Packers in small warehouses and mail-order firms move cartons and flat-bottomed totes from bench to bench by hand, in places with no power at hand. They need a light duty gravity roller conveyor: a straight, unpowered section along which cartons are pushed, or run down a slight fall. Sections are joined into lines and re-laid by one person. A damaged roller must be changed on site without taking the frame apart.

The rooms are dry and indoors, with cardboard dust. Cartons weigh 5 to 20 kg and may be set down corner first, so one end of one roller can take a whole carton. They are also slid off over the sides.

Our existing stands and joint plates fix these sizes:
- Section length is 1,000 mm, with a stand at each end.
- Stands have flat seats and upright plates whose outer faces are 300 mm apart. These plates lie inside the frame's sides; joint plates lie outside.
- All plates are 20 mm high and 3 mm thick, centred on M8 holes 15 mm above the seat, 10 and 50 mm from each section end. An M8 fastener comes fitted at each 50 mm hole.

The maker is a general metalworking firm with welding, machining, sheet, sawing and coating work, and outside suppliers of castings, mouldings, extrusions, pressings, springs and standard parts.

| Item | Target or limit |
|---|---|
| Yearly volume | 2,000 sections |
| Overall width | 380 mm at most |
| Rolling surface above seat | 80 mm at most |
| Sides below rolling surface | 5 mm at least |
| Mass | 10 kg at most |
| Load spread over a section | 200 kg, sag 3 mm at most |
| Load on one roller | 250 N, anywhere along it |
| Carton base | 210 mm long or more, 150 to 250 mm wide |
| Fall on which a 5 kg carton keeps rolling | 3% |
| Roller change | screwdriver at most, 30 N hand force at most |

## Design

**What the loads come to**

1. **Frame.** 200 kg is 1,960 N. Cartons 150 mm wide, running flush with the ends of 283 mm tubes, are centred 66.5 mm off the middle. With 302.5 mm between the supports, one side of the frame takes 0.5 + 66.5 / 302.5 = 72%, or 1,410 N, over a 1 m span. The moment is 1,410 × 1,000 / 8 = 176 N m.
2. **Roller.** A 20 kg carton weighs 196 N. Set down firmly on one corner, it can put the brief's 250 N on one bearing. The spread load gives only 1,960 / 16 = 123 N a roller.

**Sixteen rollers in a metre**

3. **Pitch.** A carton runs level if three rollers are always under it, so the pitch may be 210 / 3 = 70 mm at most. Fourteen rollers give 71.4 mm and fail; fifteen would do. I take sixteen for an exact 62.5 mm pitch, at the price of about 0.4 kg. The first axle is 31.25 mm from the end, so the pitch runs on across a joint.
4. **Roller.** The tube is 50 mm across with a 1.5 mm wall, in aluminium 6063-T6. The same tube in steel would add over 5 kg to the section and break the mass limit. Bending is small: 250 × 275 / 4 = 17,200 N mm over a section modulus of 2,690 mm³ is 6 MPa.
5. **Height.** Axles lie 45 mm above the seat, which puts the roller tops at 70 mm. The sides are 60 mm high, so cartons slide off over them.

**Sides that carry the load and cover the axle tips**

6. **Section.** Each side is a channel 60 mm high with 20 mm flanges, in 2.5 mm aluminium 5052-H32. Its second moment through an axle hole is about 105,000 mm⁴. Under 1,410 N it sags 5 × 1,410 × 1,000³ / (384 × 70,000 × 105,000) = 2.5 mm. A flat strip of the same height and thickness would sag 5.8 mm, and a 2 mm channel about 3 mm, right at the limit. Steel rails of this section would bring the product to about 11.3 kg; thinner steel would do, but would need a coating.
7. **Flanges outward.** Turned inward, the upper ones would run into the roller ends. Outward, the lower ones lie on the stands and the upper ones cover the axle tips, which stand 7.5 mm out of the web.
8. **Ties.** Two hexagon bars of aluminium 6061-T6, 18 mm across flats and 300 mm long, set the track width. M10 flange bolts clamp the webs to their ends. They lie midway between rollers, 125 mm from each end, and clear the tubes by more than 5 mm.

**A roller that comes out with a screwdriver**

9. **Sprung axle.** Bolted axles would tie the frame but need spanners. Open-topped slots would cut through each rail's upper bend in sixteen places and let a snagged carton lift a roller out. I choose an 8 mm axle that slides 12 mm either way. At full stroke its tip is 2 mm inside the web.
10. **Two springs.** A single spring would drive the axle against a stop and make the roller handed. Two opposed springs centre it and keep it captive. With 1.1 mm wire, 13.2 mm mean diameter and 7 active coils, the rate is 80,000 × 1.1⁴ / (8 × 13.2³ × 7) = 0.91 N/mm. Each presses with 13 N at rest. The hand force at full stroke is 2 × 0.91 × 12 = 22 N.
11. **Axle strength.** With 250 N on one bearing, 13.75 mm from the web's centre, the 7 mm clip groove sees about 86 MPa. That is low for drawn free-cutting steel.
12. **Play.** Web holes of 8.5 mm let the axle tilt while one end of the roller is lowered in.

**Rolling on a 3% fall, in dust**

13. **Ball bearings.** A plain bush with a friction of 0.2 on the 8 mm axle needs a fall of 0.2 × 4 / 25 = 3.2%, so it fails. I use shielded 6001 bearings, oiled because grease would hold back light cartons. Their 12 mm bore leaves room for an acetal bush in which the plated axle slides.
14. **Labyrinth.** The bush has a standing flange behind the turning face of the polypropylene end cap, with a 0.6 mm gap. It keeps coarse dust off the shields without rubbing.
15. **End room.** The rollers measure 290 mm over the caps' rims and have 1.5 mm of end float. A stand's 3 mm plate inside the web clears the end roller by 150 − 3 − 145 − 0.75 = 1.25 mm.
16. **End stop.** Nothing brakes the cartons, so on a fall a 20 kg carton would run off an open end onto someone's feet. Two bars close one end, from 5 to 55 mm above the rolling surface; a single low bar would let tall cartons topple over it more easily. They are cut from the ties' hexagon bar, 305 mm long, and bolted between two 3 mm plates outside the webs. The plates and the heads of the M8 bolts stand at least 1.5 mm behind the bars' faces, so a carton at rest there still slides off over the side; the flanges of M10 bolts would stand 2 mm in front. The plates sit where joint plates go, so the stop comes off only where another section follows. A 3% fall without drag brings a carton to 1 m/s in 1.7 m, and 20 kg then carry 10 J. If the carton gives 20 mm, its push peaks at 1,000 N. A 150 mm carton flush with the tubes' ends puts 0.5 + 66.5 / 305 = 72% of that, or 718 N, on one plate. With all of it on the upper bar, the 30 mm upright sees 718 × 61 / 450 = 97 MPa. The foot is 31 mm high under the last axle tip and sees 718 × 100 × 28 / 40 / 480 = 105 MPa there. At its first hole that height would see about 200 MPa, and 5052-H32 yields at about 160 MPa, so the foot is 49 mm high from there to the end.

**Making the pieces**

- **Side rail:** laser cut flat with all 22 holes, then folded twice. An extrusion would need every hole drilled afterwards. Holes stay at least 5.75 mm from the bends. The hole pattern is symmetrical, so one part serves both sides.
- **Stop plate:** laser cut from 3 mm aluminium 5052-H32 and left flat, so one part serves both sides.
- **Cross tie and stop bar:** sawn, then faced, drilled and tapped in a collet. Square ends and true length matter.
- **Roller tube:** sawn from drawn tube ordered by its bore, deburred, and crimped after the caps are in.
- **End cap and bush:** injection moulded, since 64,000 of each are needed a year. This asks for even walls, draft and no inside undercuts. The cap's collar is hot-staked over the bearing.
- **Axle:** sawn from bright bar, chamfered and grooved, then zinc plated.
- **Axle spring:** coiled with closed ends.
- **Bought:** bearings, E-clips, washers, lock washers, M8 bolts and dome nuts, M10 flange bolts.

**Order of assembly**

1. Press a bush into each bearing, press both into a cap from inside, and stake the collar.
2. Fit clips, washers and springs to the axle, and slide one such cartridge onto one end.
3. Pass the tube over the axle and press it onto that cartridge.
4. Press in the second cartridge and crimp both tube ends. Check free spin and the axle's return.
5. Fit the M8 bolts, washers, stop plates and dome nuts to both rails.
6. Bolt the ties and stop bars to one rail and its stop plate, using thread lock, and stand the rollers in the rail's holes.
7. Close the second rail over the axle tips, bolt it and its stop plate to the ties and stop bars with thread lock, make the diagonals equal and tighten.

**Check against the brief**

| Target | Verdict |
|---|---|
| 2,000 a year | not shown: the processes suit it, but the hours for 32,000 rollers a year have to be worked out |
| Length, seats, plates, M8 holes | met; 1.25 mm clear at the stand's plate; the end stop stands 34 mm past one end and comes off at a joint |
| Width 380 mm | met: 340.2 mm over the dome nuts, 343 mm with joint plates or the end stop |
| Rolling surface 80 mm | met: 70 mm |
| Sides 5 mm below | met: 10 mm, less about 0.5 mm of axle play |
| Mass 10 kg | met: 9.0 kg with the end stop |
| 200 kg, sag 3 mm | met by calculation when shared evenly: 1.7 mm; to be tested with cartons along one side: 2.5 mm before the twist of the open channel, which uses up part of the margin |
| 250 N on one roller | tube and axle met by calculation: 6 MPa in the tube and 86 MPa in the axle, or about 260 MPa if the groove's notch trebles it, against yields of about 190 and 400 MPa; plastic parts, and denting by hard tote edges, to be tested |
| Carton base | met: three rollers under 187.5 mm; tube 283 mm long |
| 5 kg on a 3% fall | to be tested |
| Roller change | met by calculation: 22 N, screwdriver only |

On the 3% fall, a 5 kg carton offers 49 × 0.03 × 25 = 37 N mm, or 9 N mm for each of four rollers. I estimate the drag at 2 N mm each. Long, light cartons touch more rollers and are the case to try first.

**Trade-offs I accept, and a last hazard to test**

- The labyrinth is not watertight, so the section stays in dry rooms.
- Crimped rollers are replaced whole.
- An M8 bolt reaches 8.3 mm into its dome nut, but only 6.9 mm with one plate fitted in place of a flat washer, as at the end stop. With plates on both sides, the lock washer must give way to thread lock, which leaves 7.5 mm.
- The end stop is worked out for 1 m/s. On a long fall cartons may arrive faster, bend its plates or topple over its bars onto someone's feet. By the same sum, the foot reaches its yield after 1.7 × 160 / 105 = 2.6 m of 3% fall, so a line of three sections needs stouter plates or a brake, which aren't in the model yet. Trials with 20 kg cartons, tall ones among them, must set the longest run before release.

design.py (build123d, millimetres) builds the pieces and their assembly, and ends with product, the parts list, where each made piece names the folder of its shop programs. Its other words: bodies: what moves as one, the first standing still; joins: how the copies of a body hold; joints: a tree, each at 0 in the pose drawn; stops: copies that meet at the end of a range; springs: their two ends; order: each copy with the way it comes from, and how far; show: about six seconds of the product at work; set: formed after fitting; carries: the load of its use; yearly: how many are made in a year; spec: the ratings, loads, sizes and flows of such a product; tolerances: datums, sizes and fits that matter, by piece.

FILE: design.py
"""Light duty gravity roller conveyor: a straight aluminium section with sprung-axle rollers."""
from math import radians, tan

from build123d import *


# Section
LENGTH = 1000
TRACK = 300  # between the webs
ROLLERS = 16
PITCH = LENGTH / ROLLERS  # the pitch runs on across a joint
AXLE_Z = 45

# Side rail
RAIL_H = 60
RAIL_FLANGE = 20
RAIL_T = 2.5
RAIL_BEND_R = 2.5
RAIL_CORNER_R = 2  # on the flanges' ends, where hands meet them
AXLE_HOLE = 8.5  # lets a roller tilt in
TIE_HOLE = 11  # ISO 273 clearance for M10
TIE_INSET = 2 * PITCH  # midway between two rollers
TIE_Z = 18
COUPLING_HOLE = 8.4  # ISO 273 clearance for M8: takes a stand or the plate to the next section
COUPLING_INSET = 50
OPEN_HOLE_INSET = 10  # second coupling hole, left open except at the end stop
COUPLING_Z = 15

# Cross tie
TIE_FLATS = 18  # a spanner holds it while its bolts are turned
TIE_THREAD, TIE_PITCH = 10, 1.5  # ISO metric M10
TIE_CORE = 8.5  # tap drill
TIE_CORE_DEPTH = 32
TIE_THREAD_DEPTH = 26
TIE_COUNTERSINK = 11.5  # clears the run-out of the bolt's thread

# End stop: two bars between two plates, at one end of the section
STOP_T = 3  # as a joint plate, which takes its place where another section follows
STOP_FOOT_L = 60  # back from the section's end
STOP_FOOT_Z = (5, 36)  # between the rail's lower bend and the axle tips
STOP_HEEL_L, STOP_HEEL_Z = 22, 54  # past the last axle tip the foot is higher, up to the rail's upper bend
STOP_FACE = 2  # the bars' faces, from the section's end
STOP_GAP = STOP_FACE + 2  # the plates rise behind the bars' faces, so that cartons slide off over the sides
STOP_W = 30
STOP_H = 127
STOP_CORNER_R = 5
STOP_X = STOP_FACE + TIE_FLATS / 2  # bars, from the section's end
STOP_ZS = (85, 115)
STOP_CORE, STOP_COUNTERSINK = 6.8, 9.5  # for M8, whose heads stay behind the bars' faces
STOP_BAR_L = TRACK + 2 * RAIL_T

# Roller tube
TUBE_D = 50
TUBE_WALL = 1.5  # drawn tube, ordered by its bore (EN 754-7)
TUBE_BORE = TUBE_D - 2 * TUBE_WALL
TUBE_L = 283
ROLLER_L = 290  # over the caps' rims: leaves room for a stand's plate inside the web
CRIMP, CRIMP_L = 0.5, 2  # each end is rolled into the cap's groove

# Ball bearing 6001 (ISO 15)
BEARING_BORE = 12
BEARING_D = 28
BEARING_W = 8
INNER_RING_D = 17.1

# Both mouldings
DRAFT = 0.75  # degrees
SLOPE = tan(radians(DRAFT))
GRIP = 0.1  # interference on the diameter
LEAD_IN = 1.5
ROOT_R = 0.5

# End cap
RIM_D = TUBE_D - 2 * CRIMP
RIM_H = (ROLLER_L - TUBE_L) / 2
RIM_R = 2
BOSS_D, BOSS_H = 32, 1
CAP_WALL = 2
CAP_DEPTH = 12
SEAT_D = BEARING_D - GRIP  # at its mouth, and tighter further in: grips the whole outer ring
SEAT_DRAFT = 0.5  # degrees
SHOULDER_D = 25.5  # bears on the outer ring only, and takes the spring's thrust
COLLAR_H, STAKE_H = 2, 1.1  # a collar round the seat is hot-staked over the outer ring, and takes side thrust
CRUSH_RIBS = 24  # on the skirt: they take up the scatter of the tube's bore
CRUSH_RIB_H, CRUSH_RIB_R = 0.2, 4
CAP_RIBS = 12
CAP_RIB_T = 1.4  # at the root

# Axle bush
END_FLOAT = 1.5  # of a roller between the webs
SEAL_GAP = 0.6  # labyrinth between the standing bush and the turning cap
BUSH_BORE = 8.4  # closes by about 0.1 in the inner ring
BUSH_LAND = 6  # bears under the balls, so that a bowed axle doesn't pinch them
BUSH_NOSE_D = 12.5
BUSH_NOSE_H = (TRACK - END_FLOAT - TUBE_L) / 2
BUSH_COLLAR_D = 15.5  # bears on the inner ring only
BUSH_COLLAR_H = 0.5
BUSH_FLANGE_D = 23.5  # shut in between the bearing and the cap's face
SLEEVE_D, SLEEVE_TIP_D = 11.6, 10.2  # centres the spring and stops the axle
SLEEVE_L = 15

# Axle, sprung at both ends, with E-clips (DIN 6799 size 7)
AXLE_D = 8
AXLE_L = 320
AXLE_CHAMFER = 0.5
STROKE = 12  # either way; takes a tip inside the web
GROOVE_D = 7
GROOVE_W = 1  # before plating
CLIP_D = 14
CLIP_T = 0.9
SPRING_D = 14.3  # stands on the inner ring, so that it doesn't load the bush
SPRING_WIRE = 1.1
SPRING_COILS = 7
SPRING_FREE = 41
SPRING_FITTED = SLEEVE_L + STROKE

# Bought screws
M8_D, M8_FLATS = 8, 13  # coupling bolts and their nuts
M8_HEAD_H, M8_BOLT_L = 5.3, 16  # ISO 4017
WASHER_D, WASHER_BORE, WASHER_T = 16, 8.4, 1.6  # ISO 7089 M8: seats each spring, and lies beside the web at each coupling bolt
LOCK_WASHER_D, LOCK_WASHER_BORE, LOCK_WASHER_T = 14.8, 8.8, 2  # DIN 127 B M8, pressed flat
NUT_HEX_H, NUT_H, NUT_DOME_D, NUT_THREAD = 6.4, 16, 12.3, 9.6  # DIN 1587
TIE_BOLT_L, TIE_BOLT_FLATS, TIE_BOLT_HEAD_H = 25, 15, 9.2  # DIN 6921
TIE_BOLT_FLANGE_D, TIE_BOLT_FLANGE_T = 22.3, 1.5

# Places
ROLLER_XS = [(i - (ROLLERS - 1) / 2) * PITCH for i in range(ROLLERS)]
TIE_XS = [s * (LENGTH / 2 - TIE_INSET) for s in (-1, 1)]
COUPLING_XS = [s * (LENGTH / 2 - COUPLING_INSET) for s in (-1, 1)]
OPEN_HOLE_XS = [s * (LENGTH / 2 - OPEN_HOLE_INSET) for s in (-1, 1)]
RAIL_HOLES = [  # diameter, places along the rail, height
    (AXLE_HOLE, ROLLER_XS, AXLE_Z),
    (TIE_HOLE, TIE_XS, TIE_Z),
    (COUPLING_HOLE, COUPLING_XS + OPEN_HOLE_XS, COUPLING_Z),
]
RING_Y = TUBE_L / 2 - BEARING_W  # inner faces of the bearings, from the middle
SPRING_SEAT_Y = RING_Y - SPRING_FITTED
CLIP_Y = SPRING_SEAT_Y - WASHER_T  # outer faces of the clips

ON_BASE = (Align.CENTER, Align.CENTER, Align.MIN)
HANGING = (Align.CENTER, Align.CENTER, Align.MAX)


def make_side_rail():
    """Folded channel along x; the web's inner face is y = 0 and the flanges point to +y."""
    with BuildPart() as rail:
        with BuildSketch(Plane.YZ) as section:
            Rectangle(RAIL_FLANGE, RAIL_H, align=Align.MIN)
            fillet(section.vertices().group_by(Axis.X)[0], RAIL_BEND_R + RAIL_T)
            with Locations((RAIL_T, RAIL_T)):
                RectangleRounded(2 * RAIL_FLANGE, RAIL_H - 2 * RAIL_T, RAIL_BEND_R, align=Align.MIN, mode=Mode.SUBTRACT)
        extrude(amount=LENGTH / 2, both=True)
        fillet(rail.edges().filter_by(Axis.Z).group_by(Axis.Y)[-1], RAIL_CORNER_R)
        with BuildSketch(Plane.XZ):
            for d, xs, z in RAIL_HOLES:
                with Locations(*[(x, z) for x in xs]):
                    Circle(d / 2)
        extrude(amount=-RAIL_T, mode=Mode.SUBTRACT)
    return rail.part


def make_cross_tie(length=TRACK, thread=TIE_THREAD, core=TIE_CORE, countersink=TIE_COUNTERSINK):
    """Hexagon bar, tapped at both ends."""
    with BuildPart() as tie:
        with BuildSketch():
            RegularPolygon(TIE_FLATS / 2, 6, major_radius=False)
        extrude(amount=length / 2, both=True)
        with Locations(*tie.faces().filter_by(Plane.XY)):
            Hole(core / 2, TIE_CORE_DEPTH)
            CounterSinkHole(thread / 2, countersink / 2, TIE_THREAD_DEPTH, counter_sink_angle=90)
    return tie.part


def make_stop_bar():
    """As a cross tie, but longer by the two webs and tapped M8."""
    return make_cross_tie(STOP_BAR_L, M8_D, STOP_CORE, STOP_COUNTERSINK)


def make_stop_plate():
    """Flat plate with x = 0 at the section's end and z = 0 at the seat; its foot lies on a rail's web."""
    foot, instep = STOP_FOOT_Z
    with BuildPart() as plate:
        with BuildSketch(Plane.XZ) as outline:
            Polygon((-STOP_FOOT_L, foot), (STOP_GAP + STOP_W, foot), (STOP_GAP + STOP_W, STOP_H),
                    (STOP_GAP, STOP_H), (STOP_GAP, STOP_HEEL_Z), (-STOP_HEEL_L, STOP_HEEL_Z),
                    (-STOP_HEEL_L, instep), (-STOP_FOOT_L, instep), align=None)
            fillet(outline.vertices(), STOP_CORNER_R)
            with Locations((-COUPLING_INSET, COUPLING_Z), (-OPEN_HOLE_INSET, COUPLING_Z), *[(STOP_X, z) for z in STOP_ZS]):
                Circle(COUPLING_HOLE / 2, mode=Mode.SUBTRACT)
        extrude(amount=STOP_T)
    return plate.part


def make_roller_tube():
    """Drawn tube, with its ends as crimped over the end caps."""
    outside, bore, end = TUBE_D / 2, TUBE_BORE / 2, TUBE_L / 2
    with BuildPart() as tube:
        with BuildSketch(Plane.XZ):
            Polygon((bore, 0), (outside, 0), (outside, end - CRIMP_L), (outside - CRIMP, end),
                    (bore - CRIMP, end), (bore, end - CRIMP_L), align=None)
            mirror(about=Plane.XZ)
        revolve(axis=Axis.Z)
    return tube.part


def make_end_cap(staked=True):
    """Bearing housing; the rim seats on the tube's end at z = 0, and the bearing goes in from -z up to the same level."""
    skirt, seat, shoulder = (TUBE_BORE + GRIP) / 2, SEAT_D / 2, SHOULDER_D / 2
    hub, hole = seat + CAP_WALL, BUSH_NOSE_D / 2 + SEAL_GAP
    face, floor = RIM_H + BOSS_H, RIM_H - CAP_WALL
    if staked:
        mouth = [(hub, -BEARING_W - STAKE_H), (shoulder, -BEARING_W - STAKE_H), (shoulder, -BEARING_W)]
    else:  # as moulded, with a lead-in for the bearing
        mouth = [(hub - COLLAR_H * SLOPE, -BEARING_W - COLLAR_H), (seat + ROOT_R, -BEARING_W - COLLAR_H)]
    with BuildPart() as rib:  # from the seat to the skirt
        with BuildSketch(Plane.YZ.offset(seat + CAP_WALL / 2)):
            with Locations((0, floor)):
                Trapezoid(CAP_RIB_T, floor + BEARING_W, 90 - DRAFT, rotation=180, align=(Align.CENTER, Align.MIN))
        extrude(amount=skirt - hub)
    with BuildPart() as crush_rib:  # a shallow arc, so that the jaws draw off it
        with Locations((skirt + CRUSH_RIB_H - CRUSH_RIB_R, 0, -CRIMP_L)):
            Cylinder(CRUSH_RIB_R, CAP_DEPTH - CRIMP_L - LEAD_IN, align=HANGING)
        chamfer(crush_rib.edges().sort_by(Axis.Z)[0], ROOT_R, LEAD_IN, reference=crush_rib.faces().sort_by(Axis.Z)[0])
        split(bisect_by=Plane.YZ.offset(skirt - 2 * ROOT_R))
    with BuildPart() as cap:
        with BuildSketch(Plane.XZ) as profile:
            Polygon((hole + CAP_WALL * SLOPE, face), (BOSS_D / 2 - ROOT_R, face), (BOSS_D / 2, RIM_H), (RIM_D / 2, RIM_H), (RIM_D / 2, 0),
                    (skirt - CRIMP, 0), (skirt, -CRIMP_L), (skirt, LEAD_IN - CAP_DEPTH), (skirt - CRIMP, -CAP_DEPTH),
                    (skirt - CAP_WALL, -CAP_DEPTH), (skirt - CAP_WALL - (floor + CAP_DEPTH) * SLOPE, floor),
                    (hub + (floor + BEARING_W) * SLOPE, floor), (hub, -BEARING_W), *mouth,
                    (seat, -BEARING_W), (seat - BEARING_W * tan(radians(SEAT_DRAFT)), 0), (shoulder, 0),
                    (shoulder - RIM_H * SLOPE, face - CAP_WALL), (hole, face - CAP_WALL), align=None)
            fillet(profile.vertices().sort_by_distance((RIM_D / 2, RIM_H))[0], RIM_R)
            fillet(profile.vertices().sort_by_distance((BOSS_D / 2, face))[0], BOSS_H)
            fillet(profile.vertices().sort_by_distance((shoulder, face - CAP_WALL))[0], ROOT_R)
            fillet(profile.vertices().filter_by(lambda v: abs(v.Y - floor) < 0.01 and v.X < skirt), ROOT_R)  # the pockets' floor
        revolve(axis=Axis.Z)
        with PolarLocations(0, CAP_RIBS):
            add(rib.part)
        with PolarLocations(0, CRUSH_RIBS):
            add(crush_rib.part)
    return cap.part


def make_axle_bush():
    """Carries the inner ring on the axle; its collar seats on the ring at z = 0."""
    shank = (BEARING_BORE + GRIP) / 2
    flange_top = RIM_H + BOSS_H - CAP_WALL - SEAL_GAP
    tip = -BEARING_W - SLEEVE_L
    land_top, land_foot = (BUSH_LAND - BEARING_W) / 2, (-BUSH_LAND - BEARING_W) / 2
    with BuildPart() as bush:
        with BuildSketch(Plane.XZ) as profile:
            Polygon((BUSH_BORE / 2 + (BUSH_NOSE_H - land_top) * SLOPE, BUSH_NOSE_H), (BUSH_BORE / 2, land_top),
                    (BUSH_BORE / 2, land_foot), (BUSH_BORE / 2 + (land_foot - tip) * SLOPE, tip),
                    (SLEEVE_TIP_D / 2, tip), (SLEEVE_D / 2 - SLEEVE_L * SLOPE, tip + LEAD_IN), (SLEEVE_D / 2, -BEARING_W),
                    (shank, land_foot), (shank, 0), (BUSH_COLLAR_D / 2, 0), (BUSH_COLLAR_D / 2 + ROOT_R, BUSH_COLLAR_H),
                    (BUSH_FLANGE_D / 2, BUSH_COLLAR_H), (BUSH_FLANGE_D / 2 - flange_top * SLOPE, flange_top),
                    (BUSH_NOSE_D / 2, flange_top), (BUSH_NOSE_D / 2 - BUSH_NOSE_H * SLOPE, BUSH_NOSE_H), align=None)
            fillet(profile.vertices().sort_by_distance((BUSH_NOSE_D / 2, flange_top))[0], ROOT_R)
        revolve(axis=Axis.Z)
    return bush.part


def make_axle():
    """Bright bar along z with a clip groove toward each end."""
    with BuildPart() as axle:
        Cylinder(AXLE_D / 2, AXLE_L)
        chamfer(axle.edges().filter_by(GeomType.CIRCLE), AXLE_CHAMFER)
        with BuildSketch(Plane.XY.offset(-CLIP_Y), Plane.XY.offset(CLIP_Y - GROOVE_W)):
            Circle(AXLE_D)
            Circle(GROOVE_D / 2, mode=Mode.SUBTRACT)
        extrude(amount=GROOVE_W, mode=Mode.SUBTRACT)
    return axle.part


def ring(outside, bore, height):
    with BuildPart() as body:
        Cylinder(outside / 2, height, align=ON_BASE)
        Hole(bore / 2)
    return body.part


def make_axle_spring():
    return ring(SPRING_D, SPRING_D - 2 * SPRING_WIRE, SPRING_FITTED)


def make_washer():
    return ring(WASHER_D, WASHER_BORE, WASHER_T)


def make_lock_washer():
    # Without its split
    return ring(LOCK_WASHER_D, LOCK_WASHER_BORE, LOCK_WASHER_T)


def make_inner_ring():
    return ring(INNER_RING_D, BEARING_BORE, BEARING_W)


def make_outer_ring():
    """With the balls and shields."""
    return ring(BEARING_D, INNER_RING_D + 0.1, BEARING_W)


def make_e_clip():
    # Without the reliefs between its three lugs
    with BuildPart() as clip:
        with BuildSketch():
            Circle(CLIP_D / 2)
            Circle(GROOVE_D / 2, mode=Mode.SUBTRACT)
            Rectangle(CLIP_D, 0.84 * GROOVE_D, align=(Align.MIN, Align.CENTER), mode=Mode.SUBTRACT)
        extrude(amount=CLIP_T)
    return clip.part


def hexagon(flats, height):
    """Hexagon with turned-off top corners, on z = 0."""
    with BuildPart() as head:
        with BuildSketch():
            RegularPolygon(flats / 2, 6, major_radius=False, rotation=30)
        extrude(amount=height)
        Cone(flats / 2 + height * tan(radians(60)), 0.49 * flats, height, align=ON_BASE, mode=Mode.INTERSECT)
    return head.part


def make_tie_bolt():
    with BuildPart() as bolt:
        Cylinder(TIE_THREAD / 2, TIE_BOLT_L, align=HANGING)
        chamfer(bolt.edges().sort_by(Axis.Z)[0], 1)
        Cylinder(TIE_BOLT_FLANGE_D / 2, TIE_BOLT_FLANGE_T, align=ON_BASE)
        with Locations((0, 0, TIE_BOLT_FLANGE_T)):
            Cone(TIE_BOLT_FLANGE_D / 2, TIE_BOLT_FLATS / 2, TIE_BOLT_FLANGE_T, align=ON_BASE)
        add(hexagon(TIE_BOLT_FLATS, TIE_BOLT_HEAD_H))
    return bolt.part


def make_coupling_bolt():
    with BuildPart() as bolt:
        Cylinder(M8_D / 2, M8_BOLT_L, align=HANGING)
        chamfer(bolt.edges().sort_by(Axis.Z)[0], 0.6)
        add(hexagon(M8_FLATS, M8_HEAD_H))
    return bolt.part


def make_dome_nut():
    with BuildPart() as nut:
        Cylinder(NUT_DOME_D / 2, NUT_H, align=ON_BASE)
        fillet(nut.edges().sort_by(Axis.Z)[-1], 6)
        add(hexagon(M8_FLATS, NUT_HEX_H))
        Cylinder(M8_D / 2, NUT_THREAD, align=ON_BASE, mode=Mode.SUBTRACT)
    return nut.part


NEAR, FAR = -1, 1
SIDES = (NEAR, FAR)


def across(x, y, z, side=FAR):
    """A place y from the middle on one side, with the piece's +z pointing to that side."""
    return Location((x, side * y, z), (-90 * side, 0, 0))


if __name__ == "__main__":
    rail, tie, tube, cap, bush = make_side_rail(), make_cross_tie(), make_roller_tube(), make_end_cap(), make_axle_bush()
    axle, spring, clip, inner, outer = make_axle(), make_axle_spring(), make_e_clip(), make_inner_ring(), make_outer_ring()
    tie_bolt, coupling_bolt, dome_nut, washer = make_tie_bolt(), make_coupling_bolt(), make_dome_nut(), make_washer()
    lock_washer, stop_plate, stop_bar, stop_bolt = make_lock_washer(), make_stop_plate(), make_stop_bar(), make_coupling_bolt()
    web, head = TRACK / 2 + RAIL_T, TRACK / 2 - WASHER_T - LOCK_WASHER_T
    # The last two hold the end stop through the open holes
    bolts = [(x, s) for s in SIDES for x in COUPLING_XS] + [(OPEN_HOLE_XS[1], s) for s in SIDES]
    assembly = Compound(children=[
        Location((0, -TRACK / 2, 0), (0, 0, 180)) * rail,  # Side rail-1
        Location((0, TRACK / 2, 0)) * rail,  # Side rail-2
        *[across(x, 0, TIE_Z) * tie for x in TIE_XS],  # Cross tie
        *[across(x, web, TIE_Z, s) * tie_bolt for s in SIDES for x in TIE_XS],  # Tie bolt, thread lock
        Location((LENGTH / 2, -web, 0)) * stop_plate,  # Stop plate-1
        Location((LENGTH / 2, web + STOP_T, 0)) * stop_plate,  # Stop plate-2
        *[across(LENGTH / 2 + STOP_X, 0, z) * Location((0, 0, 0), (0, 0, 30)) * stop_bar for z in STOP_ZS],  # Stop bar
        *[across(LENGTH / 2 + STOP_X, web + STOP_T, z, s) * stop_bolt for s in SIDES for z in STOP_ZS],  # Stop bolt, thread lock
        *[across(x, -head, COUPLING_Z, -s) * coupling_bolt for x, s in bolts],  # Coupling bolt
        *[across(x, head, COUPLING_Z, s) * lock_washer for x, s in bolts],  # Lock washer
        *[across(x, web + (STOP_T if x > 0 else WASHER_T), COUPLING_Z, s) * dome_nut for x, s in bolts],  # Dome nut
        *[across(x, 0, AXLE_Z) * tube for x in ROLLER_XS],  # Roller tube
        *[across(x, TUBE_L / 2, AXLE_Z, s) * cap for x in ROLLER_XS for s in SIDES],  # End cap
        *[across(x, RING_Y, AXLE_Z, s) * outer for x in ROLLER_XS for s in SIDES],  # Bearing outer ring
        *[across(x, RING_Y, AXLE_Z, s) * inner for x in ROLLER_XS for s in SIDES],  # Bearing inner ring
        *[across(x, TUBE_L / 2, AXLE_Z, s) * bush for x in ROLLER_XS for s in SIDES],  # Axle bush
        *[across(x, 0, AXLE_Z) * axle for x in ROLLER_XS],  # Axle
        *[across(x, CLIP_Y - CLIP_T, AXLE_Z, s) * clip for x in ROLLER_XS for s in SIDES],  # E-clip
        *[across(x, SPRING_SEAT_Y, AXLE_Z, s) * spring for x in ROLLER_XS for s in SIDES],  # Axle spring
        *[across(x, CLIP_Y, AXLE_Z, s) * washer for x in ROLLER_XS for s in SIDES],  # Washer
        *[across(x, TRACK / 2 - WASHER_T, COUPLING_Z, s) * washer for x, s in bolts],  # Washer
        *[across(COUPLING_XS[0], web, COUPLING_Z, s) * washer for s in SIDES],  # Washer
    ])

# Roller n has the copies 2n - 1 at its near end and 2n at its far end; rails and their bolts count likewise
NUMBERS = range(1, ROLLERS + 1)
ENDS = {n: (2 * n - 1, 2 * n) for n in NUMBERS}
CENTRES = {n: [x, 0, AXLE_Z] for n, x in zip(NUMBERS, ROLLER_XS)}


def put(piece, side, travel):
    return {"put": [piece], "from": [0, side, 0], "travel": travel}


def cartridge(k, side):
    """The bush is pressed into the bearing, and the cap is pressed over both and staked."""
    return {"group": f"cartridge {k}", "steps": [
        {"put": [f"Bearing outer ring-{k}", f"Bearing inner ring-{k}"]},
        put(f"Axle bush-{k}", side, 30), put(f"End cap-{k}", side, 30)]}


def roller(n):
    """The sprung axle is shut into the tube between two cartridges; then the tube's ends are crimped."""
    near, far = ENDS[n]
    return {"group": f"roller {n}", "steps": [
        {"put": [f"Axle-{n}"]},
        {"put": [f"E-clip-{near}", f"E-clip-{far}"], "from": [-1, 0, 0], "travel": 15},
        *[put(f"{piece}-{k}", side, 60) for k, side in zip(ENDS[n], SIDES) for piece in ("Washer", "Axle spring")],
        cartridge(near, NEAR), put(f"@cartridge {near}", NEAR, 50),
        put(f"Roller tube-{n}", FAR, AXLE_L),
        cartridge(far, FAR), put(f"@cartridge {far}", FAR, 50)]}


def fitted_rail(n, side):
    """A rail with its coupling bolts and stop plate; the bolts' washers follow those of the rollers, the inner ones first."""
    bolts = (*ENDS[n], 4 + n)  # the third is in the open hole at the end stop
    return {"group": f"rail {n}", "steps": [
        {"put": [f"Side rail-{n}"]},
        *[step for k in bolts for step in (
            put(f"Washer-{2 * ROLLERS + k}", -side, 20), put(f"Lock washer-{k}", -side, 20), put(f"Coupling bolt-{k}", -side, 20))],
        put(f"Washer-{2 * ROLLERS + 6 + n}", side, 25), put(f"Stop plate-{n}", side, 25),
        *[put(f"Dome nut-{k}", side, 25) for k in bolts]]}


product = {
    "name": "Light duty gravity roller conveyor",
    "yearly": 2000,
    "pieces": {
        "Side rail": {"folder": "side_rail", "material": "aluminium 5052-H32", "finish": "aluminium"},
        "Cross tie": {"folder": "cross_tie", "material": "aluminium 6061-T6", "finish": "aluminium"},
        "Stop plate": {"folder": "stop_plate", "material": "aluminium 5052-H32", "finish": "aluminium"},
        "Stop bar": {"folder": "stop_bar", "material": "aluminium 6061-T6", "finish": "aluminium"},
        "Roller tube": {"folder": "roller_tube", "material": "aluminium 6063-T6", "finish": "aluminium", "set": True},
        "End cap": {"folder": "end_cap", "material": "PP", "finish": "#2a449c plastic", "set": True},
        "Axle bush": {"folder": "axle_bush", "material": "acetal (POM)", "finish": "#2a449c plastic"},
        "Axle": {"folder": "axle", "material": "free-cutting steel 11SMnPb30", "finish": "zinc steel"},
        "Axle spring": {"folder": "axle_spring", "material": "spring steel", "finish": "steel"},
        # 6001-2Z, oiled and not greased, so that light cartons start; balls and shields go with the outer ring
        "Bearing outer ring": {"bought": "BEARING 6001", "material": "bearing steel, with 2Z shields and light oil"},
        "Bearing inner ring": {"bought": "BEARING 6001"},
        "E-clip": {"bought": "DIN6799 7"},
        "Washer": {"bought": "ISO7089 M8", "finish": "zinc steel"},
        "Lock washer": {"bought": "spring lock washer M8, DIN 127 B, 8.1 x 14.8 x 2", "material": "spring steel", "finish": "zinc steel", "grams": 1.6},
        "Coupling bolt": {"bought": f"ISO4017 M8x{M8_BOLT_L}", "finish": "zinc steel"},
        "Stop bolt, thread lock": {"bought": f"ISO4017 M8x{M8_BOLT_L}", "finish": "zinc steel"},
        "Dome nut": {"bought": "DIN1587 M8", "finish": "zinc steel"},
        "Tie bolt, thread lock": {  # goes in with a drop of liquid thread lock
            "bought": "hex flange bolt M10 x 25, class 8.8, zinc plated, DIN 6921", "material": "steel, class 8.8",
            "finish": "zinc steel", "grams": 30.1,
            "threads": [{"male": True, "d": TIE_THREAD, "pitch": TIE_PITCH, "from": [0, 0, -3], "to": [0, 0, -TIE_BOLT_L]}]},
    },
    "bodies": {
        # Bushes and inner rings count as frame: they sit on the axle, still by friction, and share the roller's end float
        "frame": ["Side rail-1", "Side rail-2"],
        **{f"roller {n}": [f"Roller tube-{n}"] + [f"{p}-{k}" for p in ("End cap", "Bearing outer ring") for k in ENDS[n]] for n in NUMBERS},
        # The washers are loose on the axle; the springs keep them against their clips
        **{f"axle {n}": [f"Axle-{n}"] + [f"{p}-{k}" for p in ("E-clip", "Washer") for k in ENDS[n]] for n in NUMBERS},
    },
    "joins": [join for n in NUMBERS for k in ENDS[n] for join in (
        [f"End cap-{k}", f"Roller tube-{n}", "press"],
        [f"End cap-{k}", f"Roller tube-{n}", "crimp"],
        [f"Bearing outer ring-{k}", f"End cap-{k}", "press"],
        [f"End cap-{k}", f"Bearing outer ring-{k}", "stake"],
        [f"Axle bush-{k}", f"Bearing inner ring-{k}", "press"],
        [f"E-clip-{k}", f"Axle-{n}", "snap"])],
    "joints": [
        *[{"name": f"spin {n}", "type": "hinge", "on": "frame", "moves": f"roller {n}", "at": CENTRES[n], "axis": [0, 1, 0]} for n in NUMBERS],
        *[{"name": f"release {n}", "type": "slide", "on": "frame", "moves": f"axle {n}", "at": CENTRES[n], "axis": [0, 1, 0],
           "range": [-STROKE, STROKE]} for n in NUMBERS],
    ],
    "stops": [{"joint": f"release {n}", "at": side * STROKE, "between": [f"Washer-{k}", f"Axle bush-{k}"]}
              for n in NUMBERS for k, side in zip(ENDS[n], SIDES)],
    "springs": [{"copy": f"Axle spring-{k}", "from": ["frame", [x, side * RING_Y, AXLE_Z]], "to": [f"axle {n}", [x, side * SPRING_SEAT_Y, AXLE_Z]]}
                for n, x in zip(NUMBERS, ROLLER_XS) for k, side in zip(ENDS[n], SIDES)],
    # The rollers can also be sprung into the finished frame one by one; here the second rail closes over them
    "order": [
        fitted_rail(2, FAR), {"put": ["@rail 2"]},
        *[put(f"{piece}-{k}", NEAR, 20) for piece in ("Cross tie", "Stop bar") for k in (1, 2)],
        *[put(f"{bolt}, thread lock-{k}", FAR, 45) for bolt in ("Tie bolt", "Stop bolt") for k in ENDS[2]],
        *[step for n in NUMBERS for step in (roller(n), put(f"@roller {n}", NEAR, 20))],
        fitted_rail(1, NEAR), put("@rail 1", NEAR, 30),
        *[put(f"{bolt}, thread lock-{k}", NEAR, 45) for bolt in ("Tie bolt", "Stop bolt") for k in ENDS[1]],
    ],
    "show": [
        {"move": {f"spin {n}": 720 for n in NUMBERS}, "seconds": 4, "steady": True},
        {"move": {f"release {ROLLERS}": STROKE}, "seconds": 1},
        {"move": {f"release {ROLLERS}": 0}, "seconds": 1},
    ],
    # Each press fit stays tight at both ends of its band
    "tolerances": {
        "Roller tube": {"features": [{"at": [0, 0, TUBE_L / 2 - BEARING_W], "d": TUBE_BORE, "size": [-0.17, 0.17]}]},
        "End cap": {"features": [{"at": [0, 0, -BEARING_W / 2], "d": TUBE_BORE + GRIP, "size": [-0.12, 0.12]},
                                 {"at": [SEAT_D / 2, 0, -BEARING_W / 2], "size": [-0.08, 0.08]}]},
        "Axle bush": {"features": [{"at": [0, 0, -BEARING_W / 2], "d": BEARING_BORE + GRIP, "size": [-0.05, 0.05]}]},
    },
    "carries": [{"on": [f"Roller tube-{n}" for n in NUMBERS], "newtons": 2000}],
    "spec": {"size": [LENGTH + STOP_GAP + STOP_W, TRACK + 2 * (RAIL_T + STOP_T + NUT_H), STOP_H], "grams": 9000,
             "loads": [{"on": "Roller tube-8", "newtons": 250, "way": [0, 0, -1], "at": [ROLLER_XS[7], 0, AXLE_Z + TUBE_D / 2]}],
             # The lower flanges lie on the stands. A 20 x 3 plate with a pair of M8 clearance holes takes the place of a flat washer:
             # a stand's inside the web, a coupler's outside. Where a bolt takes both, thread lock takes the place of its lock washer.
             # At the end stop, a coupler takes the place of the stop plate
             "mates": [*[[f"Coupling bolt-{k}", "M8"] for k in range(1, 5)],
                       *[[f"Side rail-{k}", f"holes {COUPLING_INSET - OPEN_HOLE_INSET}"] for k in (1, 2)]]},
}
